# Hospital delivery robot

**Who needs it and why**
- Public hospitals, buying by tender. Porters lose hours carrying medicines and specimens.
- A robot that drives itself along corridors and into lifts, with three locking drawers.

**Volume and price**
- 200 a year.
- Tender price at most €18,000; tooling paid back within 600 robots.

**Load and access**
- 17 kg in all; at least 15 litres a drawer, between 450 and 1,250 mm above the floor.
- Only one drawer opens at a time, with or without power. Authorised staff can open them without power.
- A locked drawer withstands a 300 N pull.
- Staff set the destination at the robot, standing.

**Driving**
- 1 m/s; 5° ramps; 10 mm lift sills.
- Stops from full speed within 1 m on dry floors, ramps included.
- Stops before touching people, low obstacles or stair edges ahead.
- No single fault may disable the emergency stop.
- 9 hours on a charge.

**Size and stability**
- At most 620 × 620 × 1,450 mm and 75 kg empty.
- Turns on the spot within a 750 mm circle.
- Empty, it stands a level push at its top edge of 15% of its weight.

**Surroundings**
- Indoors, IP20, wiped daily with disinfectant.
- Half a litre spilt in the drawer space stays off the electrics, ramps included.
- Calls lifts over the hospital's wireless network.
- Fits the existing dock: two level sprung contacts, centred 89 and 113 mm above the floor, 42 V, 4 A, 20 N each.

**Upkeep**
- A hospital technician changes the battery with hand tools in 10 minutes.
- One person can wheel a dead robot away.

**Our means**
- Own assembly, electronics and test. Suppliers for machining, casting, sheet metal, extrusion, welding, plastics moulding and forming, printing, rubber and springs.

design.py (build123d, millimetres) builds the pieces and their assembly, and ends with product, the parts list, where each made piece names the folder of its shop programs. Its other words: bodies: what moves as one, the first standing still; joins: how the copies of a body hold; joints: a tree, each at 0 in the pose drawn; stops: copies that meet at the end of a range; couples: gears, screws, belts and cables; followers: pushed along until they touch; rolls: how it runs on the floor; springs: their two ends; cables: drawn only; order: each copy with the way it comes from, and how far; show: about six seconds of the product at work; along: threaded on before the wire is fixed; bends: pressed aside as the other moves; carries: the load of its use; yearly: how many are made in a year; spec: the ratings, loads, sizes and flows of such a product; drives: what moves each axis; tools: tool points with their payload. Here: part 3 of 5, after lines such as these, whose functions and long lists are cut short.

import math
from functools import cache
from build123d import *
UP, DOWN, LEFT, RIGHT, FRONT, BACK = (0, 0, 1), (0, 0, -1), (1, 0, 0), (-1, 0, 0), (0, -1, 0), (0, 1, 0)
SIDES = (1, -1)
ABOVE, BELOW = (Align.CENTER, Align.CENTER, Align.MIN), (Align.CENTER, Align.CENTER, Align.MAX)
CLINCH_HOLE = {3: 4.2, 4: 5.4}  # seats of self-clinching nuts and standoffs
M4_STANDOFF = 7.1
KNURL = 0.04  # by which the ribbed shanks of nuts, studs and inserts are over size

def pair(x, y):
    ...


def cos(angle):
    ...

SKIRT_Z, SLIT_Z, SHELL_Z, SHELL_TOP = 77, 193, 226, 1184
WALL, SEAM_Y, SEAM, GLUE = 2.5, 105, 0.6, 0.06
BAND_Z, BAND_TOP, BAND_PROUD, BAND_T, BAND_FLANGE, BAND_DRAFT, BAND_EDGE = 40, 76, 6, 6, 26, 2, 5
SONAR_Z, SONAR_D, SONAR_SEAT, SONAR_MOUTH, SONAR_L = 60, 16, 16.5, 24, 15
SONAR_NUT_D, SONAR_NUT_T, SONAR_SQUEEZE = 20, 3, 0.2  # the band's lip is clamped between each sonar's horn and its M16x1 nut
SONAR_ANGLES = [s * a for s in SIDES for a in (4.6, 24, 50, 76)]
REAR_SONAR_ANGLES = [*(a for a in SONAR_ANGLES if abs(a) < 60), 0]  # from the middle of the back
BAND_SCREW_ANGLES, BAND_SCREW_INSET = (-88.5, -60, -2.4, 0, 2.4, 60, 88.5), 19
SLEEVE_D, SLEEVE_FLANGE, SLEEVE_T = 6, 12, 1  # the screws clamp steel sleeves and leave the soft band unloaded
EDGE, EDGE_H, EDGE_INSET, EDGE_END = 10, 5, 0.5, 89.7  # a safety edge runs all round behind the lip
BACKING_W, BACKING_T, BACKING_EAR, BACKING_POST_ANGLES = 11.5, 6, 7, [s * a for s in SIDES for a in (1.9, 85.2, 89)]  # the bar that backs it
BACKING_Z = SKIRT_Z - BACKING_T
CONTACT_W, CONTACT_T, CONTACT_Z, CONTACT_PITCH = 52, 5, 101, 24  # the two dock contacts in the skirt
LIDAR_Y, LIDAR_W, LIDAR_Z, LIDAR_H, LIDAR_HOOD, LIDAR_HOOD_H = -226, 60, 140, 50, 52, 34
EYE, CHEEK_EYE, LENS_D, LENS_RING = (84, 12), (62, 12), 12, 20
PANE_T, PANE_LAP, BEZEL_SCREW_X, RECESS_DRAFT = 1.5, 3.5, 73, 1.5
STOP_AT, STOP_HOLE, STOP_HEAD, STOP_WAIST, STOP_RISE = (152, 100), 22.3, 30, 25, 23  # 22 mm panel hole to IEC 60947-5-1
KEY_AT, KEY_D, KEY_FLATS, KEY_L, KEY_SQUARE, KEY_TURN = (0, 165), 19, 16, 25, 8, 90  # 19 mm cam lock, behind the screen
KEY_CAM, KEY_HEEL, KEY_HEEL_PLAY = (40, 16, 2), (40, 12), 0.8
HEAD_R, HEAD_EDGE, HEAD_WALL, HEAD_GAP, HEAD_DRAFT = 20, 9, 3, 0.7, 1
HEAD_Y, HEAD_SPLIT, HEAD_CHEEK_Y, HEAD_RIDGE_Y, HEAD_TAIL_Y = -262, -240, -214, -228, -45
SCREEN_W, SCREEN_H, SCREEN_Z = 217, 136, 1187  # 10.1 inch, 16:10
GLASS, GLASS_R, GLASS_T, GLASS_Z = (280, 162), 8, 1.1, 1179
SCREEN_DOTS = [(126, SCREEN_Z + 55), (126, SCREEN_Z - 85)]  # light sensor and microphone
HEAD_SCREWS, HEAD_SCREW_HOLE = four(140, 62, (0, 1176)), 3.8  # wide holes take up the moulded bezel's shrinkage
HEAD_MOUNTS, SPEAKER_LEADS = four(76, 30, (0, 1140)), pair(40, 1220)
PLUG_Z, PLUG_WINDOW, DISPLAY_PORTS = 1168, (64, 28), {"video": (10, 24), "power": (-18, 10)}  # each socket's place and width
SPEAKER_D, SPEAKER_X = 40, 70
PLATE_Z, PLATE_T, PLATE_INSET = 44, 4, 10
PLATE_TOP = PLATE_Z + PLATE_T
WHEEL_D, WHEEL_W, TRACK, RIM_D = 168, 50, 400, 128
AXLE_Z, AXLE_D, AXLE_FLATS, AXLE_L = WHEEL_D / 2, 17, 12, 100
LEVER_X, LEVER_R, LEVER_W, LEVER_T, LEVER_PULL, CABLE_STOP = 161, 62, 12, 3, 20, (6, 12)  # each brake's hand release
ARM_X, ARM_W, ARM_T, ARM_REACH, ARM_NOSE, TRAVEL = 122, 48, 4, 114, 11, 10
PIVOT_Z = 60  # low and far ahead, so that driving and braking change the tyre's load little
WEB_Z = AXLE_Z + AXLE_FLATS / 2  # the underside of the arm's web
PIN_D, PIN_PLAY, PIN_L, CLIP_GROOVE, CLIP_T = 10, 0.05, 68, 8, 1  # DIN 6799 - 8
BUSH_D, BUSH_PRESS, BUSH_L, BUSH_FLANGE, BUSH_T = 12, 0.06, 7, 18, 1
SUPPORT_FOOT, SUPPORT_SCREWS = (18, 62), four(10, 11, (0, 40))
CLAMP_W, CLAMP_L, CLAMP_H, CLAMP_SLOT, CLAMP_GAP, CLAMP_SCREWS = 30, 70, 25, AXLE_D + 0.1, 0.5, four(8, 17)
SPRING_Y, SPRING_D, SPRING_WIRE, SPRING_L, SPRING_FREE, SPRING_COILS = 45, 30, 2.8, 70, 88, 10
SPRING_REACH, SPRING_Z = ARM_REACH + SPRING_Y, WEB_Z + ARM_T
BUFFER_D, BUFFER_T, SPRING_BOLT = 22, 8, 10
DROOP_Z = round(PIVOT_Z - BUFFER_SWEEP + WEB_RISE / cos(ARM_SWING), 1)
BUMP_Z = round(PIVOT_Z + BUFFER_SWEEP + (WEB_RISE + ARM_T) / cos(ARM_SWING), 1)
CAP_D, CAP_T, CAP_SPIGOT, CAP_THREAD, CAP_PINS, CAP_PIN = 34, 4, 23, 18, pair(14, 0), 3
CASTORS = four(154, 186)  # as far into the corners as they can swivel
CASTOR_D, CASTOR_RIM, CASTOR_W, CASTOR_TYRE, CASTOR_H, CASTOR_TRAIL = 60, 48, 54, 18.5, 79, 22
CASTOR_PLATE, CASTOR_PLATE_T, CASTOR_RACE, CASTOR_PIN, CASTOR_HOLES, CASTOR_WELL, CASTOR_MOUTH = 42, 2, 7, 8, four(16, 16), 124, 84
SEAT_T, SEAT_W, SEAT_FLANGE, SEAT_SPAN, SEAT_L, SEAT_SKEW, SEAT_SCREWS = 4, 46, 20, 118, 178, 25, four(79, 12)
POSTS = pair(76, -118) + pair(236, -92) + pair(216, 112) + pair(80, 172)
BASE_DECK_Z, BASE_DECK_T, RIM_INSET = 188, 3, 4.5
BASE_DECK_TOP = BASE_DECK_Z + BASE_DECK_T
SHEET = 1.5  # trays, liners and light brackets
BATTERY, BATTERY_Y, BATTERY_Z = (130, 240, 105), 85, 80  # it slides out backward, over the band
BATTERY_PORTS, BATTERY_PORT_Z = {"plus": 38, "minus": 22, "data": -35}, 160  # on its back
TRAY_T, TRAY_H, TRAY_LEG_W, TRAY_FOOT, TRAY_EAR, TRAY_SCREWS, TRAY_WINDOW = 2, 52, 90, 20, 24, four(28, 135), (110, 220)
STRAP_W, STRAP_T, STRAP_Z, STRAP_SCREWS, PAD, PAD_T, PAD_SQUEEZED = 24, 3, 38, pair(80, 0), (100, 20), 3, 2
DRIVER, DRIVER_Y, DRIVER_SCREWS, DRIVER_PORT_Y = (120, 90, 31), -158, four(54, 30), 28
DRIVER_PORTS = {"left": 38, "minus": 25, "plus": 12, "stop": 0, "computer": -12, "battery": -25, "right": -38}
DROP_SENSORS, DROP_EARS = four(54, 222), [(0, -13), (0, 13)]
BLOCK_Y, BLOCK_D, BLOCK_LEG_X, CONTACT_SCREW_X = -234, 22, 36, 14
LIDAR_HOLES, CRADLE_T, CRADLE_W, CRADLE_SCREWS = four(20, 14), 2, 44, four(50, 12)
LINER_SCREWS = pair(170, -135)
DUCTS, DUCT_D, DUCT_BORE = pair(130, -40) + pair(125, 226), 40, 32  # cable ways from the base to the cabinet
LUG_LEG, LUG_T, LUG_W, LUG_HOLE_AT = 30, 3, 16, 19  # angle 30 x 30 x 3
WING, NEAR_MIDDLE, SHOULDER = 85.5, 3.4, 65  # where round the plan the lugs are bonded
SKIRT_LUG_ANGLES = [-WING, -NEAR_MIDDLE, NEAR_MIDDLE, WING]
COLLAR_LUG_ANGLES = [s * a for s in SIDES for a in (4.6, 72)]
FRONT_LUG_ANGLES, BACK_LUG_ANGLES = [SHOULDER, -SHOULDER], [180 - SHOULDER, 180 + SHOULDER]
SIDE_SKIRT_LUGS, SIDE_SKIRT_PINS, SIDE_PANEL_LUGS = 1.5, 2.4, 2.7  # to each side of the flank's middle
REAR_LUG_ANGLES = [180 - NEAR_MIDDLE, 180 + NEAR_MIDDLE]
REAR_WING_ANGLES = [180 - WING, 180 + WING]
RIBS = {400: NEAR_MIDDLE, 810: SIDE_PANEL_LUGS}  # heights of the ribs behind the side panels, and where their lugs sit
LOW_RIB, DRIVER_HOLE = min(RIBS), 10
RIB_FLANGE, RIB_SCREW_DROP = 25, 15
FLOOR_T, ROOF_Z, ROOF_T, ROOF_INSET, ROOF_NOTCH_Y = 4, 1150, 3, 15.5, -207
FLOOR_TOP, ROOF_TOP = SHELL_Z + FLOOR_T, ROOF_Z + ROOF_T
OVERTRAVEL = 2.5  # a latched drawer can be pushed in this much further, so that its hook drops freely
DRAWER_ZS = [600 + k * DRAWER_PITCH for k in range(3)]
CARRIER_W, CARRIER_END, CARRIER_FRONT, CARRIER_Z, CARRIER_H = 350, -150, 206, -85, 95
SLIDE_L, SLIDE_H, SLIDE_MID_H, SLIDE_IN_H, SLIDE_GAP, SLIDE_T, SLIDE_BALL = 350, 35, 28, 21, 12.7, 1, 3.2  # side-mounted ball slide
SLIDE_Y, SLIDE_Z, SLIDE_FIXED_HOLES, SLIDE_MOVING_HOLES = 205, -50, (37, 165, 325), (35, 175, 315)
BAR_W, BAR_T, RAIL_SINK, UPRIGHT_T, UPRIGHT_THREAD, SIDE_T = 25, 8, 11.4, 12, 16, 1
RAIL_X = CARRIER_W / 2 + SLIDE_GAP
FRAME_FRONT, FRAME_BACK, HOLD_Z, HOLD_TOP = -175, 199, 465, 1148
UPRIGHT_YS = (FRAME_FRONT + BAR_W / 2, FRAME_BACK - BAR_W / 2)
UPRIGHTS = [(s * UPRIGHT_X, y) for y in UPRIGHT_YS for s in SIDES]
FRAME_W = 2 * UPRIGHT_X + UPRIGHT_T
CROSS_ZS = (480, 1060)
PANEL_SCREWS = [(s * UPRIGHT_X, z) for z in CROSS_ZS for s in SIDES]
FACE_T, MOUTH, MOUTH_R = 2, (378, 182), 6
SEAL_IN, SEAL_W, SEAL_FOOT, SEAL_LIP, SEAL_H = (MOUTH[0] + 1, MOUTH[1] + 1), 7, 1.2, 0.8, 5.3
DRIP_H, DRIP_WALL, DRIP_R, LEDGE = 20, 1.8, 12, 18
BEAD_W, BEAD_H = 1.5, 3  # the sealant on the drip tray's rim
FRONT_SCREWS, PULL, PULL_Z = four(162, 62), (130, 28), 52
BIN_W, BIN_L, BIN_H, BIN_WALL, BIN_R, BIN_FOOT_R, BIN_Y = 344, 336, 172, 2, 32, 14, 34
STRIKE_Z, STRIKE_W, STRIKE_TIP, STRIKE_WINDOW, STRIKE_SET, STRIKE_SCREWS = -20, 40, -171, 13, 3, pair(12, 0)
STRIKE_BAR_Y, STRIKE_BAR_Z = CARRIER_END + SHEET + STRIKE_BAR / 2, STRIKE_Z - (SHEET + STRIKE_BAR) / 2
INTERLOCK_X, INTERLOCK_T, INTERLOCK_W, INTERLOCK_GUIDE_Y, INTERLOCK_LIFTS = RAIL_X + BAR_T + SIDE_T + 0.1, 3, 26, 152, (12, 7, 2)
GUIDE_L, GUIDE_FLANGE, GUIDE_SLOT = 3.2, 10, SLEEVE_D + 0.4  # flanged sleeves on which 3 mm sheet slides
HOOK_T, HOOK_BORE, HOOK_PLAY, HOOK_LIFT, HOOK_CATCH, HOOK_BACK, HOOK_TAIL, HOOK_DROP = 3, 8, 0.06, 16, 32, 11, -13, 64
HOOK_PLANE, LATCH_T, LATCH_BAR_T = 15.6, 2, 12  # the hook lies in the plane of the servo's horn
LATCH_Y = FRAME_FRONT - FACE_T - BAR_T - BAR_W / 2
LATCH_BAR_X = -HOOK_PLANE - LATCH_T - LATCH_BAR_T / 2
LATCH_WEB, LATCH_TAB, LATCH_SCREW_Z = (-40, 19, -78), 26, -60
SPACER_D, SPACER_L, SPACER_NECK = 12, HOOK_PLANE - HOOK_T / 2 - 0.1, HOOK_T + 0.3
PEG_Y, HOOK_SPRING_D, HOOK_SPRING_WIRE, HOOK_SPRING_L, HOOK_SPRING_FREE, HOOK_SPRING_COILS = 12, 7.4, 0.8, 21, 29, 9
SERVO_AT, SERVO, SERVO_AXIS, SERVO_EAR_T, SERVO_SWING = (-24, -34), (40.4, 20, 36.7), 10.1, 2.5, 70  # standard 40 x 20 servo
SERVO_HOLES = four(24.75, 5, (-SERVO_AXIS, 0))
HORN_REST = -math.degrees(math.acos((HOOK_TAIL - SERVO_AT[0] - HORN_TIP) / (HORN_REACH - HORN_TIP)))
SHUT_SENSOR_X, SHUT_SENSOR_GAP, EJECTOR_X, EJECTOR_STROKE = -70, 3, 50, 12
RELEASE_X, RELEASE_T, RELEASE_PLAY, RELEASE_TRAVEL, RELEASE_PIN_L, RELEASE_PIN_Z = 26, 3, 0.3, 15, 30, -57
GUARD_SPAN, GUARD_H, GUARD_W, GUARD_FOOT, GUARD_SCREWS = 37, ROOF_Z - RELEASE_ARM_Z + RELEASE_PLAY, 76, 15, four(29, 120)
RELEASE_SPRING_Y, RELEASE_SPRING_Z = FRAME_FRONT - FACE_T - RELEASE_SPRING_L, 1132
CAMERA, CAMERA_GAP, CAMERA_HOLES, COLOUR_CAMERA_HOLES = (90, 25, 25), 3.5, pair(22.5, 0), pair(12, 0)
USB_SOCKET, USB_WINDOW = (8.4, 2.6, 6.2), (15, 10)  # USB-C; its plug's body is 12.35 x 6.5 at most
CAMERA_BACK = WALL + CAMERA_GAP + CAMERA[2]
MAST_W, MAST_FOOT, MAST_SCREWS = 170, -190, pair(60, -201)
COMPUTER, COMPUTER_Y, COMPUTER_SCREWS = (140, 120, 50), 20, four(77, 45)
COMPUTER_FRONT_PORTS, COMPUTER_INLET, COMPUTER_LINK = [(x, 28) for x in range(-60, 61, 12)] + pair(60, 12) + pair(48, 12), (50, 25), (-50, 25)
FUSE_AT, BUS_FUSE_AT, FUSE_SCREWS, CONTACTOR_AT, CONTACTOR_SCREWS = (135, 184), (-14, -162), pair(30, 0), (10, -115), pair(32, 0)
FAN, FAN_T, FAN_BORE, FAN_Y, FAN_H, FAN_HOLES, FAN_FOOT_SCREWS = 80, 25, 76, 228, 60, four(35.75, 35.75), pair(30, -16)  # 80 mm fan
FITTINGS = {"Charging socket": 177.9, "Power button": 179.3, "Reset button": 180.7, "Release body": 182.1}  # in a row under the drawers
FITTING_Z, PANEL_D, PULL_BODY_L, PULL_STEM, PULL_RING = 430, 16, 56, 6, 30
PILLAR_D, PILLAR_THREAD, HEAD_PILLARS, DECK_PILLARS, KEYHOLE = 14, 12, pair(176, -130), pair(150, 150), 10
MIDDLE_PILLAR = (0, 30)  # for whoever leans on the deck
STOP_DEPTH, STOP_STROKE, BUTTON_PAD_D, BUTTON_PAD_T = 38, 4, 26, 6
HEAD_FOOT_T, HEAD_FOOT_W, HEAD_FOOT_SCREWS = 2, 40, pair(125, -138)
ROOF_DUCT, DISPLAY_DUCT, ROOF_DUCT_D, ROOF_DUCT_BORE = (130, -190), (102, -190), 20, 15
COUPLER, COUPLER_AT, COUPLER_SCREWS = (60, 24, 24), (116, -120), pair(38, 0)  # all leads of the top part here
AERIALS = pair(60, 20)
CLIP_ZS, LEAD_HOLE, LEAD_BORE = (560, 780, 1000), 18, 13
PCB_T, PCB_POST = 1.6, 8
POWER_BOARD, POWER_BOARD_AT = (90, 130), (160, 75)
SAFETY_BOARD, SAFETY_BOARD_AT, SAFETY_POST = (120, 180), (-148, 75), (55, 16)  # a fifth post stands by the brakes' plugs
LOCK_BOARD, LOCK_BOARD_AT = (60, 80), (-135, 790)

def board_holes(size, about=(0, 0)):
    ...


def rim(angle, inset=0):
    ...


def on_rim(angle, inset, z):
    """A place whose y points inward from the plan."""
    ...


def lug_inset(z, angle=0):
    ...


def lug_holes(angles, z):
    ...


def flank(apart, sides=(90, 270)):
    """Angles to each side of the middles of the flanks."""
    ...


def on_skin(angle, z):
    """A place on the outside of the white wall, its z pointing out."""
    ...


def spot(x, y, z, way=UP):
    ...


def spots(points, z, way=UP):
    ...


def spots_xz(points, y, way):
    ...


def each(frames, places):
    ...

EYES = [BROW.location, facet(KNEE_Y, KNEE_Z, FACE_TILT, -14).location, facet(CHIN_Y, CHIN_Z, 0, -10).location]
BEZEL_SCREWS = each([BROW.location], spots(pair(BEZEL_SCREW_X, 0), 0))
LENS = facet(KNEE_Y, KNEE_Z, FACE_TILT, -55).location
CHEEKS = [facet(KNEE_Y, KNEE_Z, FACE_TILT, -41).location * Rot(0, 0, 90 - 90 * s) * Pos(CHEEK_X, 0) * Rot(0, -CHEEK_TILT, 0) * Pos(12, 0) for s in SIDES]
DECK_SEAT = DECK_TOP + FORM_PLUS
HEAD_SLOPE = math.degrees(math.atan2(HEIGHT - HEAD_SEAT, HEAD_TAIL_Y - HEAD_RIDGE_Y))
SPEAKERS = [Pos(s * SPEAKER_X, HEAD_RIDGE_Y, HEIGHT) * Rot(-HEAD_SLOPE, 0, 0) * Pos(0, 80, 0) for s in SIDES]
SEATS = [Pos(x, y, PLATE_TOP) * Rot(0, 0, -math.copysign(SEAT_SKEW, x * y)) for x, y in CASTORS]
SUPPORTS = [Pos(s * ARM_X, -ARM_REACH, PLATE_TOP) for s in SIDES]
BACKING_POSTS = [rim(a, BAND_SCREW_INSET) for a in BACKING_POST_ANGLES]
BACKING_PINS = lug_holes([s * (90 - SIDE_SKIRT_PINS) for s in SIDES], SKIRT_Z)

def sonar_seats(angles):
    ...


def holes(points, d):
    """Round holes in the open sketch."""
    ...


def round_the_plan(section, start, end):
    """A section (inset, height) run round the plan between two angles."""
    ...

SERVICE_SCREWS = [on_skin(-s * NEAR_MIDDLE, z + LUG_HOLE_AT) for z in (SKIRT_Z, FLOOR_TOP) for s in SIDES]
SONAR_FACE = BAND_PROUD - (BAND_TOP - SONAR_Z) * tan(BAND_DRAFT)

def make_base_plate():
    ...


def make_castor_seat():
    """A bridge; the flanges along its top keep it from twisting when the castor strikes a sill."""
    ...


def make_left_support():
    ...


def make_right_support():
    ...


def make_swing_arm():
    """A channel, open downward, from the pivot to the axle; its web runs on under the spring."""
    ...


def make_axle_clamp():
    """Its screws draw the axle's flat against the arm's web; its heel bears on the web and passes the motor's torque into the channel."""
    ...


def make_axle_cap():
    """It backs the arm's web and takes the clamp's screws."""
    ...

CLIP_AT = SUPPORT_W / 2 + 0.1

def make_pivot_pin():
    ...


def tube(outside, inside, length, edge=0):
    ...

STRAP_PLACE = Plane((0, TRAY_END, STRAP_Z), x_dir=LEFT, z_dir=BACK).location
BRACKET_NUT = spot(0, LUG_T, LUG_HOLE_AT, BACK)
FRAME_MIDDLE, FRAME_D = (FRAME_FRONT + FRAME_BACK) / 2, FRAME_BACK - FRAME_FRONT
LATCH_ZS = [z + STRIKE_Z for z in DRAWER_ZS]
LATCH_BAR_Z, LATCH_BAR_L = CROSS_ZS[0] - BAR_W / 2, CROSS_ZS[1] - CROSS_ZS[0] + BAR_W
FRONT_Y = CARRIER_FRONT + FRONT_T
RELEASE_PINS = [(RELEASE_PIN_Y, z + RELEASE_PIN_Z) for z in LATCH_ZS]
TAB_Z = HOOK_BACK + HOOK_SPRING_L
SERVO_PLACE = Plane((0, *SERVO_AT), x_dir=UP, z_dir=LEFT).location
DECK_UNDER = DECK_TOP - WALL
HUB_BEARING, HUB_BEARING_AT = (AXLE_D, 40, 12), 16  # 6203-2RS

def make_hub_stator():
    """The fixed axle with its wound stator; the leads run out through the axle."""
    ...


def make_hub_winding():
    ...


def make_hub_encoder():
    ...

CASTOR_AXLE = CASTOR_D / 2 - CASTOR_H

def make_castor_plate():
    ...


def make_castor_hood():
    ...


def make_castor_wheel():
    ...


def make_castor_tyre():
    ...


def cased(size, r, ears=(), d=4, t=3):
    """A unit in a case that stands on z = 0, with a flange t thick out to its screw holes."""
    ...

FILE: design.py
def sockets(places, size=(10, 10)):
    """The shrouds of keyed plugs, on the open part."""
    with Locations(*places):
        Box(*size, 3, align=ABOVE)
        Box(size[0] - 2, size[1] - 2, 3, align=ABOVE, mode=Mode.SUBTRACT)


def make_battery():
    with BuildPart() as pack:
        Box(*BATTERY, align=ABOVE)
        fillet(pack.edges(), 5)
        back = Plane((0, BATTERY[1] / 2, BATTERY_PORT_Z - BATTERY_Z), x_dir=LEFT, z_dir=BACK).location
        sockets([back * Pos((BATTERY_PORTS["plus"] + BATTERY_PORTS["minus"]) / 2, 0)], (38, 18))  # pulling its two-pole plug isolates the robot
        sockets([back * Pos(BATTERY_PORTS["data"], 0)], (14, 14))
        with Locations((0, BATTERY[1] / 2, 16)):
            Box(80, 30, 16, mode=Mode.SUBTRACT)  # a grip
    return pack.part


def make_motor_driver():
    with BuildPart() as driver:
        add(cased((DRIVER[0] - 24, *DRIVER[1:]), 2, DRIVER_SCREWS))
        with Locations((0, -22, DRIVER[2])), GridLocations(8, 0, 11, 1):
            Box(4, 48, 6, align=BELOW, mode=Mode.SUBTRACT)
        sockets(spots([(x, DRIVER_PORT_Y) for x in DRIVER_PORTS.values()], DRIVER[2]))
    return driver.part


def make_computer():
    with BuildPart() as computer:
        add(cased(COMPUTER, 3, COMPUTER_SCREWS))
        with Locations((0, 0, COMPUTER[2])), GridLocations(8, 0, 16, 1):
            Box(5, COMPUTER[1], 12, align=BELOW, mode=Mode.SUBTRACT)
        sockets(spots_xz(COMPUTER_FRONT_PORTS, -COMPUTER[1] / 2, FRONT) + spots_xz([COMPUTER_LINK], COMPUTER[1] / 2, BACK))
        sockets(spots_xz([COMPUTER_INLET], COMPUTER[1] / 2, BACK), (14, 14))
    return computer.part


def studded(size, ears):
    with BuildPart() as unit:
        add(cased(size, 4, ears))
        with Locations(*spots(pair(size[0] / 4, 0), size[2])):
            Cylinder(6, 6, align=ABOVE)  # terminals under their caps
    return unit.part


FUSE, CONTACTOR = (48, 22, 24), (50, 44, 50)


def make_fuse_holder():
    return studded(FUSE, FUSE_SCREWS)


def make_contactor():
    return studded(CONTACTOR, CONTACTOR_SCREWS)


def make_drop_sensor():
    return cased((14, 16, 16), 2, DROP_EARS, 3, 2)


def make_safety_edge():
    with BuildSketch() as section:
        with Locations((EDGE_INSET, 0)):
            Rectangle(EDGE, EDGE_H, align=Align.MIN)
        fillet(section.vertices().group_by(Axis.X)[0], 1.5)
    return round_the_plan(section.sketch, -EDGE_END, EDGE_END)


def seal_outline(grow):
    RectangleRounded(SEAL_IN[0] + 2 * grow, SEAL_IN[1] + 2 * grow, MOUTH_R + grow)


def make_drawer_seal():
    with BuildPart() as seal:
        with BuildSketch():
            seal_outline(SEAL_W)
        extrude(amount=SEAL_FOOT)
        for grow, mode in ((SEAL_LIP, Mode.ADD), (0, Mode.SUBTRACT)):
            for z, lean in ((SEAL_FOOT, 0), (SEAL_H, SEAL_W - 2)):
                with BuildSketch(Plane.XY.offset(z)):
                    seal_outline(grow + lean)
            loft(ruled=True, mode=mode)
        with BuildSketch():
            seal_outline(0)
        extrude(amount=SEAL_FOOT, mode=Mode.SUBTRACT)
    return seal.part


def make_tray_bead():
    """It lies on the drip tray's rim and reaches out to the hold's walls; its slope sheds a spill into the tray."""
    wide = 2 * (RAIL_X + BAR_T)
    with BuildPart() as bead:
        Box(wide, FRAME_D, BEAD_H, align=ABOVE)
        for z, grow in ((0, -BEAD_W), (BEAD_H, 0)):
            with BuildSketch(Plane.XY.offset(z)):
                RectangleRounded(wide - 1 + 2 * grow, FRAME_D - 1 + 2 * grow, DRIP_R + grow)
        loft(ruled=True, mode=Mode.SUBTRACT)
    return bead.part


def make_head_coupler():
    with BuildPart() as coupler:
        add(cased(COUPLER, 2, COUPLER_SCREWS))
        sockets([Plane((0, s * COUPLER[1] / 2, PLUG_Z - ROOF_TOP), x_dir=LEFT, z_dir=(0, s, 0)).location for s in SIDES], (COUPLER[0] - 8, 14))
    return coupler.part


def make_key_barrel():
    with BuildPart() as barrel:
        Cylinder(KEY_D / 2, KEY_L, align=BELOW)
        Box(KEY_D, KEY_FLATS, 2 * KEY_L, mode=Mode.INTERSECT)
        Cylinder(11.5, 2.5, align=ABOVE)
        chamfer(barrel.edges().group_by(Axis.Z)[-1], 1)
        with Locations((0, 0, 2.5)):
            CounterBoreHole(6.55, 7.55, 2.05)
    return barrel.part


def make_key_plug():
    with BuildPart() as plug:
        with Locations((0, 0, 2.5)):
            Cylinder(6.5, KEY_L + 2.7, align=BELOW)
            Cylinder(7.5, 2, align=BELOW)  # its head keeps it from being driven in
            Box(2.3, 7.8, 33, mode=Mode.SUBTRACT)  # keyway
        with BuildSketch(Plane.XY.offset(-KEY_L - 0.2)):
            RectangleRounded(KEY_SQUARE, KEY_SQUARE, 1)
        extrude(amount=0.2 - KEY_CAM[2])
        with Locations(spot(0, 0, -KEY_L - KEY_CAM[2], DOWN)):
            Hole(2, 9)
    return plug.part


def make_key_screw():
    return screw(4, 7, [(2, 0), (7, 0), (7, 1), (3.8, 1), (2.5, 3)], 2.5)


SONAR_THROAT = SONAR_FACE + (SONAR_D - SONAR_MOUTH) / 2
SONAR_TAIL = SONAR_L - SONAR_THROAT


def make_sonar():
    """A threaded barrel with a countersunk horn."""
    r, flare = SONAR_D / 2, (SONAR_MOUTH - SONAR_D) / 2 - 0.5
    with BuildPart() as sonar, Locations((0, 0, SONAR_THROAT)):
        Cylinder(r, SONAR_L, align=BELOW)
        Cone(r, r + flare, flare, align=ABOVE)
        Cone(r - 1.2, r + flare - 1.2, flare, align=ABOVE, mode=Mode.SUBTRACT)
    return sonar.part

def make_sonar_nut():
    with BuildPart() as ring:
        add(tube(SONAR_NUT_D, SONAR_D, SONAR_NUT_T))
        with Locations((0, 0, SONAR_NUT_T)), PolarLocations(0, 2, 0, 180):
            Box(SONAR_NUT_D + 1, 2, 1.2, align=BELOW, mode=Mode.SUBTRACT)  # for a peg spanner
    return ring.part


def make_lidar():
    with BuildPart() as lidar:
        add(cased((LIDAR_W, LIDAR_W, LIDAR_H), 6))
        with Locations((0, 0, LIDAR_H)):
            Cone(LIDAR_HOOD / 2, LIDAR_HOOD / 2 - 3, LIDAR_HOOD_H, align=ABOVE)
        fillet(lidar.edges().group_by(Axis.Z)[-1], 2)
        with Locations(*spots(LIDAR_HOLES, 0, DOWN)):
            Hole(1.5, 8)
    return lidar.part


def camera(width, height, screws, lenses):
    with BuildPart() as body:
        with BuildSketch():
            RectangleRounded(width, height, 6)
        extrude(amount=CAMERA[2])
        with Locations(*spots(lenses, CAMERA[2])):
            Cylinder(4.5, CAMERA_GAP - PANE_T - 0.5, align=ABOVE)
        with Locations(*spots(screws, 0, DOWN)):
            Hole(1.5, 6)
        Box(*USB_SOCKET, align=ABOVE, mode=Mode.SUBTRACT)
    return body.part


def make_depth_camera():
    return camera(*CAMERA[:2], CAMERA_HOLES, [(0, 0), *pair(25, 0)])


def make_colour_camera():
    return camera(32, 18, COLOUR_CAMERA_HOLES, [(0, 0)])


def make_range_sensor():
    with BuildPart() as sensor:
        with BuildSketch():
            SlotOverall(*CHEEK_EYE, rotation=90)
        extrude(amount=-6)
    return sensor.part


def make_display():
    with BuildPart() as display:
        Box(SCREEN_W, SCREEN_H, HEAD_WALL - GLASS_T - 0.2, align=ABOVE)
        Box(SCREEN_W + 14, SCREEN_H + 9, 7, align=BELOW)
        with Locations((0, 0, -7)):
            Box(120, 100, 7, align=BELOW)  # its controller
        for x, width in DISPLAY_PORTS.values():
            sockets([Pos(x, PLUG_Z - SCREEN_Z, -14) * Rot(180, 0, 0)], (width, 10))
    return display.part


def make_screen_glass():
    with BuildPart() as glass:
        with BuildSketch():
            RectangleRounded(*GLASS, GLASS_R)
            holes([(x, z - GLASS_Z) for x, z in SCREEN_DOTS], 4)
        extrude(amount=GLASS_T)
    return glass.part


def make_speaker():
    with BuildPart() as speaker:
        Cylinder(SPEAKER_D / 2, 3, align=BELOW)
        Cylinder(8.5, 5.5, align=BELOW)
        Cylinder(SPEAKER_D / 2 - 2.6, 0.7, align=BELOW, mode=Mode.SUBTRACT)
    return speaker.part


def make_aerial():
    return cased((20, 80, 1.5), 2)


def make_stop_body():
    with BuildPart() as body:
        Cylinder(STOP_HEAD / 2 - 0.5, 2, align=ABOVE)
        Cylinder(11, STOP_DEPTH, align=BELOW)
        with Locations((0, 0, 2)):
            Hole(8.1, 12)
    return body.part


def make_stop_head():
    with BuildPart() as head:
        with Locations((0, 0, STOP_RISE)):
            Cone(STOP_WAIST / 2, STOP_HEAD / 2, STOP_RISE - 2 - STOP_STROKE, align=BELOW)
            fillet(head.edges().group_by(Axis.Z)[-1], 2)
            Cylinder(8, STOP_RISE + 6, align=BELOW)
    return head.part


def panel_fitting(bore):
    with BuildPart() as fitting:
        Cylinder(PANEL_D / 2 + 2, 2, align=ABOVE)
        chamfer(fitting.edges().group_by(Axis.Z)[-1], 0.8)
        Cylinder(PANEL_D / 2, 22, align=BELOW)
        with Locations((0, 0, 2)):
            Hole(6, bore)
    return fitting.part


def make_push_button():
    return panel_fitting(0.5)


def make_charging_socket():
    return panel_fitting(10)


def make_release_body():
    """The barrel of the brakes' hand release, with its twist lock and its switch inside."""
    with BuildPart() as body:
        Cylinder(PANEL_D / 2 + 2, 2, align=ABOVE)
        Cylinder(PANEL_D / 2, PULL_BODY_L, align=BELOW)
        with Locations((0, 0, 2)):
            Hole(PULL_STEM / 2 + 0.05, PULL_BODY_L - 6)
    return body.part


def make_release_ring():
    with BuildPart() as ring:
        with Locations((0, 0, 2)):
            Cylinder(PULL_STEM / 2, PULL_BODY_L - 8, align=BELOW)
            Cylinder(PULL_STEM, 5.5, align=ABOVE)
        with Locations((0, -PULL_RING / 2, 5)):
            Torus(PULL_RING / 2, 1.5)
    return ring.part


def make_fan_frame():
    with BuildPart() as frame:
        with BuildSketch():
            RectangleRounded(FAN, FAN, 4)
            holes([(0, 0)], FAN_BORE)
            holes(FAN_HOLES, 4.3)
        extrude(amount=FAN_T)
        with Locations((0, 0, FAN_T)):
            Cylinder(17.5, 3, align=BELOW)
            Cylinder(1.5, 15, align=BELOW)
            with PolarLocations(0, 2, 45, 180):
                Box(FAN_BORE + 2, 3, 3, align=BELOW)
    return frame.part


def make_fan_rotor():
    with BuildPart() as rotor:
        with Locations((0, 0, 11.5)):
            Cylinder(17.5, 20)
            with PolarLocations(26, 7):
                Box(20, 22, 1, rotation=(40, 0, 0))
            Cylinder(FAN_BORE / 2 - 1, 20, mode=Mode.INTERSECT)
        Hole(1.55)
    return rotor.part


def make_bush():
    with BuildPart() as bush:
        Cylinder(BUSH_FLANGE / 2, BUSH_T, align=ABOVE)
        Cylinder((BUSH_D + BUSH_PRESS) / 2, BUSH_L - BUSH_T, align=BELOW)
        chamfer(bush.edges().group_by(Axis.Z)[0], 0.4)
        Hole(PIN_D / 2)
    return bush.part


def flanged_sleeve(flange, length):
    with BuildPart() as sleeve:
        Cylinder(flange / 2, SLEEVE_T, align=ABOVE)
        Cylinder(SLEEVE_D / 2, length, align=BELOW)
        Hole(2.15)
    return sleeve.part


def make_band_sleeve():
    return flanged_sleeve(SLEEVE_FLANGE, PLATE_Z - BAND_Z)


def make_guide_sleeve():
    return flanged_sleeve(GUIDE_FLANGE, GUIDE_L)


def make_deck_stud():
    with BuildPart() as fastener:
        with BuildSketch():
            Circle(11.5)
            with PolarLocations(8, 6):
                Circle(1.5, mode=Mode.SUBTRACT)  # the glue keys into these
        extrude(amount=1.2)
        Cylinder(5, HEAD_FOOT_T, align=ABOVE)
        Cylinder(2, HEAD_FOOT_T + 10, align=ABOVE)
    return fastener.part


def make_deck_screw():
    with BuildPart() as fastener:
        add(button(4, 12))
        Cylinder(0.5, 2, align=ABOVE)  # the pin keeps a plain key out
    return fastener.part


def make_cable_clip():
    reach = FRAME_FRONT - FACE_T - ROOF_DUCT[1]
    with BuildPart() as clip:
        Box(20, 20, 2, align=ABOVE)
        Box(6, 5, reach, align=ABOVE)
        with Locations(spot(0, 0, reach, BACK)):
            Cylinder(9, 5)
            Cylinder(7.5, 5, mode=Mode.SUBTRACT)
    return clip.part


def grommet(hole, bore, panel):
    with BuildPart() as ring:
        with Locations((0, 0, -2)):
            Cylinder(hole / 2 + 1.5, panel + 4, align=ABOVE)
        fillet(ring.edges().filter_by(GeomType.CIRCLE), 0.8)
        add(tube(2 * hole, hole, panel), mode=Mode.SUBTRACT)
        Hole(bore / 2)
    return ring.part


# ---------------------------------------------------------------- standard parts


def screw(d, length, head, key):
    """head: its outline (radius, height) from the face that bears."""
    with BuildPart() as part:
        with BuildSketch(Plane.XZ):
            Polygon((0, -length), (0.39 * d, -length), (d / 2, 0.11 * d - length), *head, (0, head[-1][1]), align=None)
        revolve(axis=Axis.Z)
        with BuildSketch(Plane.XY.offset(head[-1][1])):
            RegularPolygon(key / 2, 6, major_radius=False)
        extrude(amount=-0.33 * d, mode=Mode.SUBTRACT)
    return part.part


@cache
def button(d, length):  # ISO 7380
    r, k, key = {3: (2.85, 1.65, 2), 4: (3.8, 2.2, 2.5), 5: (4.75, 2.75, 3), 6: (5.25, 3.3, 4), 8: (7, 4.4, 5)}[d]
    return screw(d, length, [(d / 2, 0), (r, 0), (r, 0.15 * k), (0.85 * r, 0.55 * k), (0.5 * r, k)], key)


@cache
def cap_screw(d, length):  # ISO 4762
    r, key = {3: (2.75, 2.5), 4: (3.5, 3), 5: (4.25, 4), 6: (5, 5), 8: (6.5, 6)}[d]
    return screw(d, length, [(d / 2, 0), (r, 0), (r, 0.9 * d), (0.9 * r, d)], key)


@cache
def countersunk(d, length):  # ISO 10642
    return screw(d, length, [(d / 2, -0.62 * d), (1.12 * d, 0)], 0.6 * d)


@cache
def nut(d, across, high):
    with BuildPart() as part:
        with BuildSketch():
            RegularPolygon(across / 2, 6, major_radius=False)
            Circle(d / 2, mode=Mode.SUBTRACT)
        extrude(amount=high)
    return part.part


def hexagon_bolt(d, length, across, high):  # ISO 4017
    with BuildPart() as bolt:
        with BuildSketch():
            RegularPolygon(across / 2, 6, major_radius=False)
        extrude(amount=high)
        Cylinder(d / 2, length, align=BELOW)
    return bolt.part


@cache
def clinch_nut(d):
    with BuildPart() as part:
        Cylinder({3: 3.15, 4: 3.95}[d], d / 2, align=ABOVE)
        Cylinder((CLINCH_HOLE[d] + KNURL) / 2, 0.9, align=BELOW)
        Hole(d / 2)
    return part.part


@cache
def insert(d, length):
    with BuildPart() as part:
        Cylinder((d + 1 + KNURL) / 2, length, align=BELOW)
        Hole(d / 2)
    return part.part


def stud(d, length):
    with BuildPart() as part:
        Cylinder(d / 2, length, align=ABOVE)
        chamfer(part.edges().group_by(Axis.Z)[-1], 0.6)
        Cylinder((d + KNURL) / 2, 0.6 * d, align=ABOVE)
    return part.part


def standoff(length, d=3):
    return tube({3: CLINCH_HOLE[3], 4: M4_STANDOFF}[d], d, length)


def e_clip():  # DIN 6799
    with BuildPart() as clip:
        with BuildSketch():
            Circle(CLIP_GROOVE)
            Circle(CLIP_GROOVE / 2, mode=Mode.SUBTRACT)
            Rectangle(2 * CLIP_GROOVE, 0.82 * CLIP_GROOVE, align=(Align.MIN, Align.CENTER), mode=Mode.SUBTRACT)
        extrude(amount=CLIP_T)
    return clip.part


# ---------------------------------------------------------------- where each copy goes

HERE, TURNED, XZ, YZ = Location(), Rot(0, 0, 180), Plane.XZ.location, Plane.YZ.location
ARMS = [Pos(s * ARM_X, -ARM_REACH, PIVOT_Z) for s in SIDES]
WHEELS = [Pos(s * TRACK / 2, 0, AXLE_Z) * Rot(0, 90 * s, 0) for s in SIDES]
BRAKES = [Plane((s * LEVER_X, 0, AXLE_Z), x_dir=(0, s, 0), z_dir=(s, 0, 0)).location for s in SIDES]
SPRINGS = pair(ARM_X, SPRING_Y)
SONARS = sonar_seats(SONAR_ANGLES) + each([TURNED], sonar_seats(REAR_SONAR_ANGLES))
HOODS = [Pos(x, y, CASTOR_H) * Rot(0, 0, 90) for x, y in CASTORS]
PACK, BLOCK, CRADLE = Pos(0, BATTERY_Y, BATTERY_Z), Pos(0, BLOCK_Y, PLATE_TOP), Pos(0, LIDAR_Y, 0)
DRAWERS = [Pos(0, 0, z) for z in DRAWER_ZS]
LATCHES = [Pos(-HOOK_PLANE, LATCH_Y, z) for z in LATCH_ZS]
FAN_PLACE = Plane((0, FAN_Y, FLOOR_TOP + FAN_H), x_dir=LEFT, z_dir=BACK).location
BEHIND = Pos(0, 0, -WALL - PANE_T)
LINER_Y, PCB_Z, LOCK_Y = FRAME_FRONT - FACE_T, FLOOR_TOP + PCB_POST, FRAME_FRONT - PCB_POST
FLOOR_BOARD_HOLES = board_holes(POWER_BOARD, POWER_BOARD_AT) + board_holes(SAFETY_BOARD, SAFETY_BOARD_AT)
UNIT_SCREWS = [(at[0] + x, at[1] + y) for at, ears in (((0, COMPUTER_Y), COMPUTER_SCREWS), (FUSE_AT, FUSE_SCREWS), (BUS_FUSE_AT, FUSE_SCREWS), (CONTACTOR_AT, CONTACTOR_SCREWS)) for x, y in ears]
FOOT_SCREWS = MAST_SCREWS + [(x, y + FAN_Y) for x, y in FAN_FOOT_SCREWS]
ROOF_LUG_ANGLES = FRONT_LUG_ANGLES + flank(SIDE_PANEL_LUGS) + REAR_LUG_ANGLES + REAR_WING_ANGLES
FLOOR_LUG_ANGLES = COLLAR_LUG_ANGLES + flank(SIDE_SKIRT_LUGS) + REAR_LUG_ANGLES
COUPLER_HOLES = [(COUPLER_AT[0] + x, COUPLER_AT[1] + y) for x, y in COUPLER_SCREWS]
KEY_PLACE = Pos(*KEY_AT, DECK_SEAT) * Rot(0, 0, -90)
KEY_CAM_PLACE = KEY_PLACE * Pos(0, 0, -KEY_L - 0.2 - KEY_CAM[2])
GUARD = Pos(RELEASE_X, FRAME_MIDDLE, ROOF_Z) * Rot(0, 180, 0)
GUIDES = [spot(RAIL_X + BAR_T + SIDE_T + GUIDE_L, INTERLOCK_GUIDE_Y, z + SLIDE_Z, LEFT) for z in DRAWER_ZS]
TOES = spots(HEAD_PILLARS, ROOF_TOP - GUIDE_L, DOWN)
CASTOR_WHEELS = each(HOODS, [spot(CASTOR_TRAIL, 0, CASTOR_AXLE, way) for way in (FRONT, BACK)])
CONTACT_FACES = [spot(s * CONTACT_SCREW_X, BLOCK_Y + 5 * t, CONTACT_Z + t * (CONTACT_PITCH - CONTACT_T) / 2, (0, 0, t)) for t in SIDES for s in SIDES]


def inward(x, y, z):
    """Places on both sides of the hold, their x toward the back and their z toward the middle."""
    return [Plane((s * x, y, z), x_dir=BACK, z_dir=(-s, 0, 0)).location for s in SIDES]


def lugs(angles, *heights):
    return [on_rim(a, lug_inset(z, a), z) for z in heights for a in angles]


def on_back(name):
    """The outer and the inner face of the rear surround at a panel fitting."""
    return on_skin(FITTINGS[name], FITTING_Z) * Pos(0, 0, GLUE), on_skin(FITTINGS[name], FITTING_Z) * spot(0, 0, -WALL - 0.2, DOWN)


SLIDES, RUNNERS = (each(DRAWERS, inward(RAIL_X, y, SLIDE_Z)) for y in (SLIDE_Y - OVERTRAVEL, SLIDE_Y))
STRIKES = each(DRAWERS, [Pos(0, STRIKE_BAR_Y, STRIKE_Z - SHEET / 2)])
STRIKE_BAR_SCREWS = [spot(s * CARRIER_W / 2, STRIKE_BAR_Y, STRIKE_BAR_Z, (s, 0, 0)) for s in SIDES]
BAND_SCREWS = each([HERE, TURNED], spots([rim(a, BAND_SCREW_INSET) for a in BAND_SCREW_ANGLES], BAND_Z, DOWN))
RIB_PLACES = [(side, z) for side in (90, 270) for z in RIBS]
CARRIER_NUTS = each(inward(RAIL_X, SLIDE_Y, SLIDE_Z), spots([(-x, 0) for x in SLIDE_MOVING_HOLES], SLIDE_GAP + SHEET))
BACKINGS = [Pos(0, 0, BACKING_Z) * half for half in (HERE, TURNED)]
BRACKETS = lugs(REAR_LUG_ANGLES, SKIRT_Z, FLOOR_TOP)
FLANKS = {"Left": [90], "Right": [270]}
COVER_LUGS = {
    "Front skirt-1": [p * Rot(0, 180, 0) for p in lugs(SKIRT_LUG_ANGLES, BASE_DECK_Z)],
    "Front collar-1": lugs(COLLAR_LUG_ANGLES, FLOOR_TOP),
    "Front shell-1": lugs(FRONT_LUG_ANGLES, LOW_RIB, ROOF_TOP),
    "Rear surround-1": lugs(BACK_LUG_ANGLES, LOW_RIB) + lugs(REAR_LUG_ANGLES + REAR_WING_ANGLES, ROOF_TOP),
    **{f"{hand} skirt-1": lugs(flank(SIDE_SKIRT_LUGS, side), FLOOR_TOP) for hand, side in FLANKS.items()},
    **{f"{hand} panel-1": lugs(flank(SIDE_PANEL_LUGS, side), ROOF_TOP) for hand, side in FLANKS.items()},
}
PIN_LUGS = {
    **{f"{hand} skirt-1": lugs(flank(SIDE_SKIRT_PINS, side), SKIRT_Z) for hand, side in FLANKS.items()},
    **{f"{hand} panel-1": [p for z in RIBS for p in lugs(flank(RIBS[z], side), z)] for hand, side in FLANKS.items()},
}
ON_LUG = Pos(0, LUG_HOLE_AT, LUG_T)
COVER_SCREWS = {cover: each(places, [ON_LUG]) for cover, places in COVER_LUGS.items() if cover != "Front skirt-1"}
AT = {
    # base
    "Base plate": [Pos(0, 0, PLATE_Z)],
    "Castor seat": SEATS,
    "Seat screw": each(SEATS, spots(SEAT_SCREWS, -PLATE_T, DOWN)),
    "Seat nut": each(SEATS, spots(SEAT_SCREWS, SEAT_T)),
    "Castor plate": each(SEATS, [Pos(0, 0, CASTOR_H - PLATE_TOP)]),
    "Castor hood": HOODS,
    "Castor wheel": CASTOR_WHEELS,
    "Castor tyre": CASTOR_WHEELS,
    "Castor screw": each(SEATS, spots(CASTOR_HOLES, CASTOR_H - PLATE_TOP + SEAT_T)),
    "Castor nut": each(SEATS, spots(CASTOR_HOLES, CASTOR_H - PLATE_TOP - CASTOR_PLATE_T, DOWN)),
    "Left support": SUPPORTS,
    "Right support": SUPPORTS,
    "Support screw": each(SUPPORTS, spots(SUPPORT_SCREWS, -PLATE_T, DOWN)),
    "Support nut": each(SUPPORTS, spots(SUPPORT_SCREWS, ARM_T)),
    "Swing arm": ARMS,
    "Pivot bush": each(ARMS, [spot(s * ARM_W / 2, 0, 0, (s, 0, 0)) for s in SIDES]),
    "Pivot pin": each(ARMS, [YZ]),
    "Pivot clip": each(ARMS, [Plane((s * (CLIP_AT + 0.05), 0, 0), x_dir=DOWN, z_dir=(s, 0, 0)).location for s in SIDES]),
    "Axle clamp": spots(pair(ARM_X, 0), WEB_Z),
    "Axle cap": spots(pair(ARM_X, 0), SPRING_Z),
    "Clamp screw": each(spots(pair(ARM_X, 0), WEB_Z), spots(CLAMP_SCREWS, -CLAMP_H, DOWN)),
    "Hub stator": WHEELS,
    "Hub winding": WHEELS,
    "Hub encoder": WHEELS,
    "Hub brake": BRAKES,
    "Brake lever": BRAKES,
    "Hub shell": WHEELS,
    "Hub magnets": WHEELS,
    "Hub bearing": each(WHEELS, [spot(0, 0, s * HUB_BEARING_AT, (0, 0, s)) for s in SIDES]),
    "Tyre": WHEELS,
    "Spring bolt": spots(SPRINGS, PLATE_Z, DOWN),
    "Stop collar": spots(SPRINGS, PLATE_TOP),
    "Stop rubber": spots(SPRINGS, DROOP_Z - BUFFER_T) + spots(SPRINGS, BUMP_Z),
    "Wheel spring": spots(SPRINGS, SPRING_Z),
    "Spring cap": spots(SPRINGS, SPRING_Z + SPRING_L),
    "Cap lock nut": spots(SPRINGS, SPRING_Z + SPRING_L + CAP_T),
    "Battery tray": [PACK],
    "Tray nut": each([PACK * STRAP_PLACE], spots(STRAP_SCREWS, -TRAY_T, DOWN)),
    "Tray screw": each([PACK], spots(TRAY_SCREWS, PLATE_TOP + TRAY_T - BATTERY_Z)),
    "Battery": [PACK],
    "Battery pad": [PACK * STRAP_PLACE * Pos(0, 0, -PAD_T)],
    "Battery strap": [PACK * STRAP_PLACE],
    "Strap screw": each([PACK * STRAP_PLACE], spots(STRAP_SCREWS, STRAP_T)),
    "Motor driver": [Pos(0, DRIVER_Y, PLATE_TOP)],
    "Driver screw": each([Pos(0, DRIVER_Y, PLATE_TOP)], spots(DRIVER_SCREWS, 3)),
    "Drop sensor": spots(DROP_SENSORS, PLATE_TOP),
    "Drop sensor screw": each(spots(DROP_SENSORS, PLATE_TOP), spots(DROP_EARS, 2)),
    "Contact block": [BLOCK],
    "Block insert": CONTACT_FACES + each([BLOCK], spots(pair(BLOCK_LEG_X, 0), 0, DOWN)),
    "Dock contact": [Pos(0, BLOCK_Y, CONTACT_Z + (t * CONTACT_PITCH - CONTACT_T) / 2) for t in SIDES],
    "Contact screw": each(CONTACT_FACES, [Pos(0, 0, CONTACT_T)]),
    "Block screw": spots(pair(BLOCK_LEG_X, BLOCK_Y), PLATE_Z, DOWN),
    "Front band": [HERE],
    "Rear band": [TURNED],
    "Sonar": SONARS,
    "Sonar nut": each(SONARS, [spot(0, 0, SONAR_FACE - BAND_T - 0.6 + SONAR_SQUEEZE, DOWN)]),
    "Bumper standoff": each(BACKINGS, spots(BACKING_POSTS, PLATE_Z - BACKING_Z)),
    "Bumper bar": BACKINGS,
    "Safety edge": BACKINGS,
    "Bumper screw": each(BACKINGS, spots(BACKING_POSTS, BACKING_T)),
    "Panel pin": each(BACKINGS, spots(BACKING_PINS, 0)),
    "Cover bracket": BRACKETS,
    "Cover bracket nut": each(BRACKETS, [BRACKET_NUT]),
    "Cover bracket screw": each(BRACKETS, [ON_LUG]),
    "Band sleeve": BAND_SCREWS,
    "Band screw": each(BAND_SCREWS, [Pos(0, 0, SLEEVE_T)]),
    "Base post": spots(POSTS, PLATE_TOP),
    "Post screw": spots(POSTS, PLATE_Z, DOWN),
    "Base deck": [Pos(0, 0, BASE_DECK_Z)],
    "Deck grommet": spots(DUCTS, BASE_DECK_Z),
    "Liner nut": spots(LINER_SCREWS, BASE_DECK_Z, DOWN),
    "Lidar cradle": [CRADLE * Pos(0, 0, BASE_DECK_Z) * Rot(0, 180, 0)],
    "Cradle nut": each([CRADLE], spots(CRADLE_SCREWS, BASE_DECK_Z - CRADLE_T, DOWN)),
    "Cradle screw": each([CRADLE], spots(CRADLE_SCREWS, BASE_DECK_TOP)),
    "Lidar": [CRADLE * Pos(0, 0, LIDAR_Z)],
    "Lidar screw": each([CRADLE], spots(LIDAR_HOLES, LIDAR_Z - CRADLE_T, DOWN)),
    "Slit liner": [HERE],
    "Liner screw": spots(LINER_SCREWS, SLIT_Z),
    "Riser": spots(POSTS, BASE_DECK_TOP),
    "Front skirt": [HERE],
    "Shell lug": [p for places in COVER_LUGS.values() for p in places],
    "Pin lug": [p for places in PIN_LUGS.values() for p in places],
    "Skirt nut": spots(lug_holes(SKIRT_LUG_ANGLES, BASE_DECK_Z), BASE_DECK_Z - LUG_T, DOWN),
    "Skirt screw": spots(lug_holes(SKIRT_LUG_ANGLES, BASE_DECK_Z), BASE_DECK_TOP),
    # cabinet
    "Cabinet floor": [Pos(0, 0, SHELL_Z)],
    "Floor grommet": spots(DUCTS, SHELL_Z),
    "Floor nut": spots(UNIT_SCREWS + FOOT_SCREWS + lug_holes(FLOOR_LUG_ANGLES, FLOOR_TOP), SHELL_Z, DOWN),
    "Floor standoff": spots(FLOOR_BOARD_HOLES, SHELL_Z),
    "Riser screw": spots(POSTS, FLOOR_TOP),
    "Upright": spots(UPRIGHTS, FLOOR_TOP),
    "Upright screw": spots(UPRIGHTS, SHELL_Z, DOWN) + spots(UPRIGHTS, ROOF_TOP),
    "Computer": [Pos(0, COMPUTER_Y, FLOOR_TOP)],
    "Main fuse": [Pos(*FUSE_AT, FLOOR_TOP)],
    "Bus fuse": [Pos(*BUS_FUSE_AT, FLOOR_TOP)],
    "Contactor": [Pos(*CONTACTOR_AT, FLOOR_TOP)],
    "Unit screw": spots(UNIT_SCREWS, FLOOR_TOP + 3),
    "Power board": [Pos(*POWER_BOARD_AT, PCB_Z)],
    "Safety board": [Pos(*SAFETY_BOARD_AT, PCB_Z)],
    "Lock board": [Pos(LOCK_BOARD_AT[0], LOCK_Y, LOCK_BOARD_AT[1]) * XZ],
    "Lock standoff": spots_xz(board_holes(LOCK_BOARD, LOCK_BOARD_AT), FRAME_FRONT, FRONT),
    "Board screw": spots(FLOOR_BOARD_HOLES, PCB_Z + PCB_T) + spots_xz(board_holes(LOCK_BOARD, LOCK_BOARD_AT), LOCK_Y - PCB_T, FRONT),
    "Fan bracket": [Pos(0, FAN_Y, FLOOR_TOP)],
    "Fan frame": [FAN_PLACE],
    "Fan rotor": [FAN_PLACE],
    "Fan nut": each([FAN_PLACE], spots(FAN_HOLES, -SHEET, DOWN)),
    "Fan screw": each([FAN_PLACE], spots(FAN_HOLES, FAN_T)),
    "Camera mast": [HERE],
    "Mast standoff": each(BEZEL_SCREWS, [Pos(0, 0, -CAMERA_BACK - SHEET)]),
    "Depth camera": each(EYES, [Pos(0, 0, -CAMERA_BACK)]),
    "Colour camera": [LENS * Pos(0, 0, -CAMERA_BACK)],
    "Camera screw": each(EYES, spots(CAMERA_HOLES, -CAMERA_BACK - SHEET, DOWN)) + each([LENS], spots(COLOUR_CAMERA_HOLES, -CAMERA_BACK - SHEET, DOWN)),
    "Foot screw": spots(FOOT_SCREWS, FLOOR_TOP + SHEET),
    "Side liner": [Plane((-RAIL_X - BAR_T - SIDE_T, 0, 0), x_dir=BACK, z_dir=LEFT).location, Plane((RAIL_X + BAR_T + SIDE_T, 2 * FRAME_MIDDLE, 0), x_dir=FRONT, z_dir=RIGHT).location],
    "Drip tray": [Pos(0, FRAME_MIDDLE, HOLD_Z + SIDE_T + GLUE)],
    "Tray bead": [Pos(0, FRAME_MIDDLE, HOLD_Z + SIDE_T + GLUE + DRIP_H)],
    "Slide rail": each(DRAWERS, inward(RAIL_X + BAR_T, 0, SLIDE_Z)),
    "Rail screw": each(DRAWERS, [p for y in UPRIGHT_YS for p in inward(RAIL_X, y, SLIDE_Z)]),
    "Side rib": [Pos(0, 0, z) * Rot(0, 0, side - 90) for side, z in RIB_PLACES],
    "Rib pin": [p for side, z in RIB_PLACES for p in spots(lug_holes(flank(RIBS[z], [side]), z), z - SHEET)],
    "Rib nut": spots(lug_holes(flank(90 - SHOULDER), LOW_RIB), LOW_RIB - SHEET, DOWN),
    "Rib screw": [spot(s * (FRAME_W / 2 + SHEET), y, z - RIB_SCREW_DROP, (s, 0, 0)) for s in SIDES for z in RIBS for y in UPRIGHT_YS],
    "Cable clip": [Pos(x, LINER_Y, z) * XZ for x in (DISPLAY_DUCT[0], ROOF_DUCT[0]) for z in CLIP_ZS],
    "Front liner": [Pos(0, FRAME_FRONT, 0) * XZ],
    "Cross rail": [Pos(0, LINER_Y, z) * XZ for z in CROSS_ZS],
    "Cross screw": spots_xz(PANEL_SCREWS, LINER_Y - BAR_T, FRONT),
    "Face frame": [Pos(0, FRAME_BACK + FACE_T, 0) * XZ],
    "Face screw": spots_xz(PANEL_SCREWS, FRAME_BACK + FACE_T, BACK),
    "Roof plate": [Pos(0, 0, ROOF_Z)],
    "Roof grommet": spots([ROOF_DUCT, DISPLAY_DUCT], ROOF_Z),
    "Roof nut": spots(lug_holes(ROOF_LUG_ANGLES, ROOF_TOP) + COUPLER_HOLES, ROOF_Z, DOWN),
    "Head coupler": spots([COUPLER_AT], ROOF_TOP),
    "Coupler screw": spots(COUPLER_HOLES, ROOF_TOP + 3),
    # latches
    "Latch rail": [Pos(LATCH_BAR_X, LATCH_Y, LATCH_BAR_Z)],
    "Latch rail screw": spots_xz([(LATCH_BAR_X, z) for z in CROSS_ZS], LATCH_Y - BAR_W / 2, FRONT),
    "Latch bracket": LATCHES,
    "Latch screw": each(LATCHES, [spot(0, 0, LATCH_SCREW_Z, LEFT)]),
    "Peg nut": each(LATCHES, [spot(HOOK_PLANE, PEG_Y, TAB_Z + LATCH_T)]),
    "Peg screw": each(LATCHES, [spot(HOOK_PLANE, PEG_Y, TAB_Z + LATCH_T + 2)]),
    "Servo case": each(LATCHES, [SERVO_PLACE]),
    "Servo horn": each(LATCHES, [SERVO_PLACE * Rot(0, 0, HORN_REST - 90)]),
    "Servo screw": each(LATCHES, each([SERVO_PLACE], spots(SERVO_HOLES, SERVO_EAR_T))),
    "Servo nut": each(LATCHES, each([SERVO_PLACE], spots(SERVO_HOLES, -LATCH_T, DOWN))),
    "Hook spacer": each(LATCHES, [YZ]),
    "Latch hook": each(LATCHES, [Pos(HOOK_PLANE - HOOK_T / 2, 0, 0) * YZ]),

    "Hook washer": each(LATCHES, [spot(SPACER_L + SPACER_NECK, 0, 0, LEFT)]),
    "Hook screw": each(LATCHES, [spot(SPACER_L + SPACER_NECK + 1, 0, 0, LEFT)]),
    "Hook spring": each(LATCHES, [Pos(HOOK_PLANE, PEG_Y, HOOK_BACK)]),
    "Release bar": [Pos(RELEASE_X - RELEASE_T / 2, 0, 0) * YZ],
    "Release pin": [spot(RELEASE_X + RELEASE_T / 2, y, z, RIGHT) for y, z in RELEASE_PINS],
    "Release spring": [spot(RELEASE_X, RELEASE_SPRING_Y, RELEASE_SPRING_Z, BACK)],
    "Release guard": [GUARD],
    "Guard nut": each([GUARD], spots(GUARD_SCREWS, SHEET)),
    "Guard screw": each([GUARD], spots(GUARD_SCREWS, -ROOF_T, DOWN)),
    "Interlock bar": [HERE],
    "Interlock sleeve": GUIDES,
    "Interlock screw": each(GUIDES, [Pos(0, 0, SLEEVE_T)]),
    "Key barrel": [KEY_PLACE],
    "Key plug": [KEY_PLACE],
    "Key cam": [KEY_CAM_PLACE],
    "Key screw": [KEY_CAM_PLACE * spot(0, 0, 0, DOWN)],
    "Key nut": spots([KEY_AT], DECK_UNDER, DOWN),
    "Shut sensor": each(DRAWERS, [spot(SHUT_SENSOR_X, FRAME_FRONT, SLIDE_Z, BACK)]),
    "Sensor nut": each(DRAWERS, [spot(SHUT_SENSOR_X, FRAME_FRONT, SLIDE_Z, BACK), spot(SHUT_SENSOR_X, LINER_Y, SLIDE_Z, FRONT)]),
    "Ejector body": each(DRAWERS, [spot(EJECTOR_X, FRAME_FRONT, SLIDE_Z, BACK)]),
    "Ejector pin": each(DRAWERS, [spot(EJECTOR_X, FRAME_FRONT, SLIDE_Z, BACK)]),
    "Ejector nut": each(DRAWERS, [spot(EJECTOR_X, FRAME_FRONT, SLIDE_Z, BACK), spot(EJECTOR_X, LINER_Y, SLIDE_Z, FRONT)]),
    # drawers
    "Slide outer": SLIDES,
    "Slide middle": SLIDES,
    "Slide inner": RUNNERS,
    "Slide screw": each(SLIDES, spots([(-x, 0) for x in SLIDE_FIXED_HOLES], SLIDE_T)),
    "Drawer carrier": DRAWERS,
    "Carrier nut": each(DRAWERS, CARRIER_NUTS),
    "Carrier screw": each(RUNNERS, spots([(-x, 0) for x in SLIDE_MOVING_HOLES], SLIDE_GAP - SLIDE_T, DOWN)),
    "Strike bar": each(DRAWERS, [Pos(0, STRIKE_BAR_Y, STRIKE_BAR_Z)]),
    "Bar screw": each(DRAWERS, STRIKE_BAR_SCREWS),
    "Strike": STRIKES,
    "Strike screw": each(STRIKES, spots(STRIKE_SCREWS, SHEET)),
    "Drawer plate": each(DRAWERS, [Pos(0, FRONT_Y, 0) * XZ]),
    "Plate nut": each(DRAWERS, spots_xz(FRONT_SCREWS, FRONT_Y, BACK)),
    "Plate screw": each(DRAWERS, spots_xz(FRONT_SCREWS, CARRIER_FRONT - SHEET, FRONT)),
    "Drawer seal": each(DRAWERS, [Pos(0, CARRIER_FRONT, 0) * XZ]),
    "Drawer front": DRAWERS,
    "Pull cup": DRAWERS,
    "Drawer bin": each(DRAWERS, [Pos(0, BIN_Y, CARRIER_Z + SHEET)]),
    # covers and head
    "Front shell": [HERE],
    "Front collar": [HERE],
    "Left panel": [HERE],
    "Right panel": [HERE],
    "Left skirt": [HERE],
    "Right skirt": [HERE],
    "Service cover": [TURNED],
    "Service screw": each(each([TURNED], SERVICE_SCREWS), [Pos(0, 0, GLUE)]),
    "Rear surround": [TURNED],
    "Cover screw": [p for places in COVER_SCREWS.values() for p in places],
    "Sensor bezel": [HERE],
    "Bezel screw": BEZEL_SCREWS,
    "Camera pane": each(EYES, [BEHIND]),
    "Cheek pane": each(CHEEKS, [BEHIND * Rot(0, 0, 90)]),
    "Lens pane": [LENS * BEHIND],
    "Range sensor": each(CHEEKS, [BEHIND]),
    **{name: [on_back(name)[0]] for name in FITTINGS},
    **{nut: [on_back(name)[1]] for name, nut in zip(FITTINGS, ("Socket nut", "Button nut", "Reset nut", "Release nut"))},
    "Release ring": [on_back("Release body")[0]],
    "Top deck": [HERE],
    "Bracket stud": spots(HEAD_PILLARS, DECK_UNDER, DOWN),
    "Deck stud": spots(DECK_PILLARS + [MIDDLE_PILLAR], DECK_UNDER, DOWN),
    "Deck pillar": spots(HEAD_PILLARS + DECK_PILLARS + [MIDDLE_PILLAR], ROOF_TOP),
    "Button pad": spots([STOP_AT], ROOF_TOP),
    "Pillar sleeve": TOES,
    "Pillar screw": each(TOES, [Pos(0, 0, SLEEVE_T)]),
    "Deck screw": spots(DECK_PILLARS, ROOF_Z, DOWN),
    "Aerial": spots(AERIALS, DECK_UNDER, DOWN),
    "Stop body": spots([STOP_AT], DECK_SEAT),
    "Stop head": spots([STOP_AT], DECK_SEAT),
    "Stop nut": spots([STOP_AT], DECK_UNDER, DOWN),
    "Screen bezel": [HERE],
    "Screen hood": [HERE],
    "Screen plate": [Pos(0, HEAD_SPLIT, 0) * XZ],
    "Screen nut": spots_xz(HEAD_MOUNTS, HEAD_SPLIT - HEAD_FOOT_T, FRONT),
    "Screen glass": [Pos(0, HEAD_Y + GLASS_T, GLASS_Z) * XZ],
    "Speaker grommet": spots_xz(SPEAKER_LEADS, HEAD_SPLIT - HEAD_FOOT_T, BACK),
    "Display": [Pos(0, HEAD_Y + HEAD_WALL, SCREEN_Z) * XZ],
    "Speaker": each(SPEAKERS, [Pos(0, 0, -HEAD_WALL * cos(HEAD_SLOPE))]),
    "Bezel insert": spots_xz(HEAD_SCREWS, HEAD_SPLIT - HEAD_FOOT_T, BACK),
    "Screen screw": spots_xz(HEAD_SCREWS, HEAD_SPLIT, BACK),
    "Hood insert": spots(HEAD_FOOT_SCREWS, DECK_SEAT, DOWN),
    "Screen bracket": [HERE],
    "Bracket screw": spots_xz(HEAD_MOUNTS, HEAD_SPLIT + HEAD_FOOT_T, BACK),
    "Head screw": spots(HEAD_FOOT_SCREWS, DECK_UNDER - HEAD_FOOT_T, DOWN),
}


def placed(name, piece):
    return [place * piece for place in AT[name]]


if __name__ == "__main__":
    assembly = Compound(children=[
        *placed("Base plate", make_base_plate()),  # Base plate
        *placed("Castor seat", make_castor_seat()),  # Castor seat
        *placed("Seat screw", button(6, 16)),  # Seat screw
        *placed("Seat nut", nut(6, 10, 7)),  # Seat nut
        *placed("Castor plate", make_castor_plate()),  # Castor plate
        *placed("Castor hood", make_castor_hood()),  # Castor hood
        *placed("Castor wheel", make_castor_wheel()),  # Castor wheel
        *placed("Castor tyre", make_castor_tyre()),  # Castor tyre
        *placed("Castor screw", button(4, 12)),  # Castor screw
        *placed("Castor nut", nut(4, 7, 5)),  # Castor nut
        *placed("Left support", make_left_support()),  # Left support
        *placed("Right support", make_right_support()),  # Right support
        *placed("Support screw", button(6, 16)),  # Support screw
        *placed("Support nut", nut(6, 10, 7)),  # Support nut
        *placed("Swing arm", make_swing_arm()),  # Swing arm
        *placed("Pivot bush", make_bush()),  # Pivot bush
        *placed("Pivot pin", make_pivot_pin()),  # Pivot pin
        *placed("Pivot clip", e_clip()),  # Pivot clip
        *placed("Axle clamp", make_axle_clamp()),  # Axle clamp
        *placed("Axle cap", make_axle_cap()),  # Axle cap
        *placed("Clamp screw", cap_screw(6, 40)),  # Clamp screw
        *placed("Hub stator", make_hub_stator()),  # Hub stator
        *placed("Hub winding", make_hub_winding()),  # Hub winding
        *placed("Hub encoder", make_hub_encoder()),  # Hub encoder
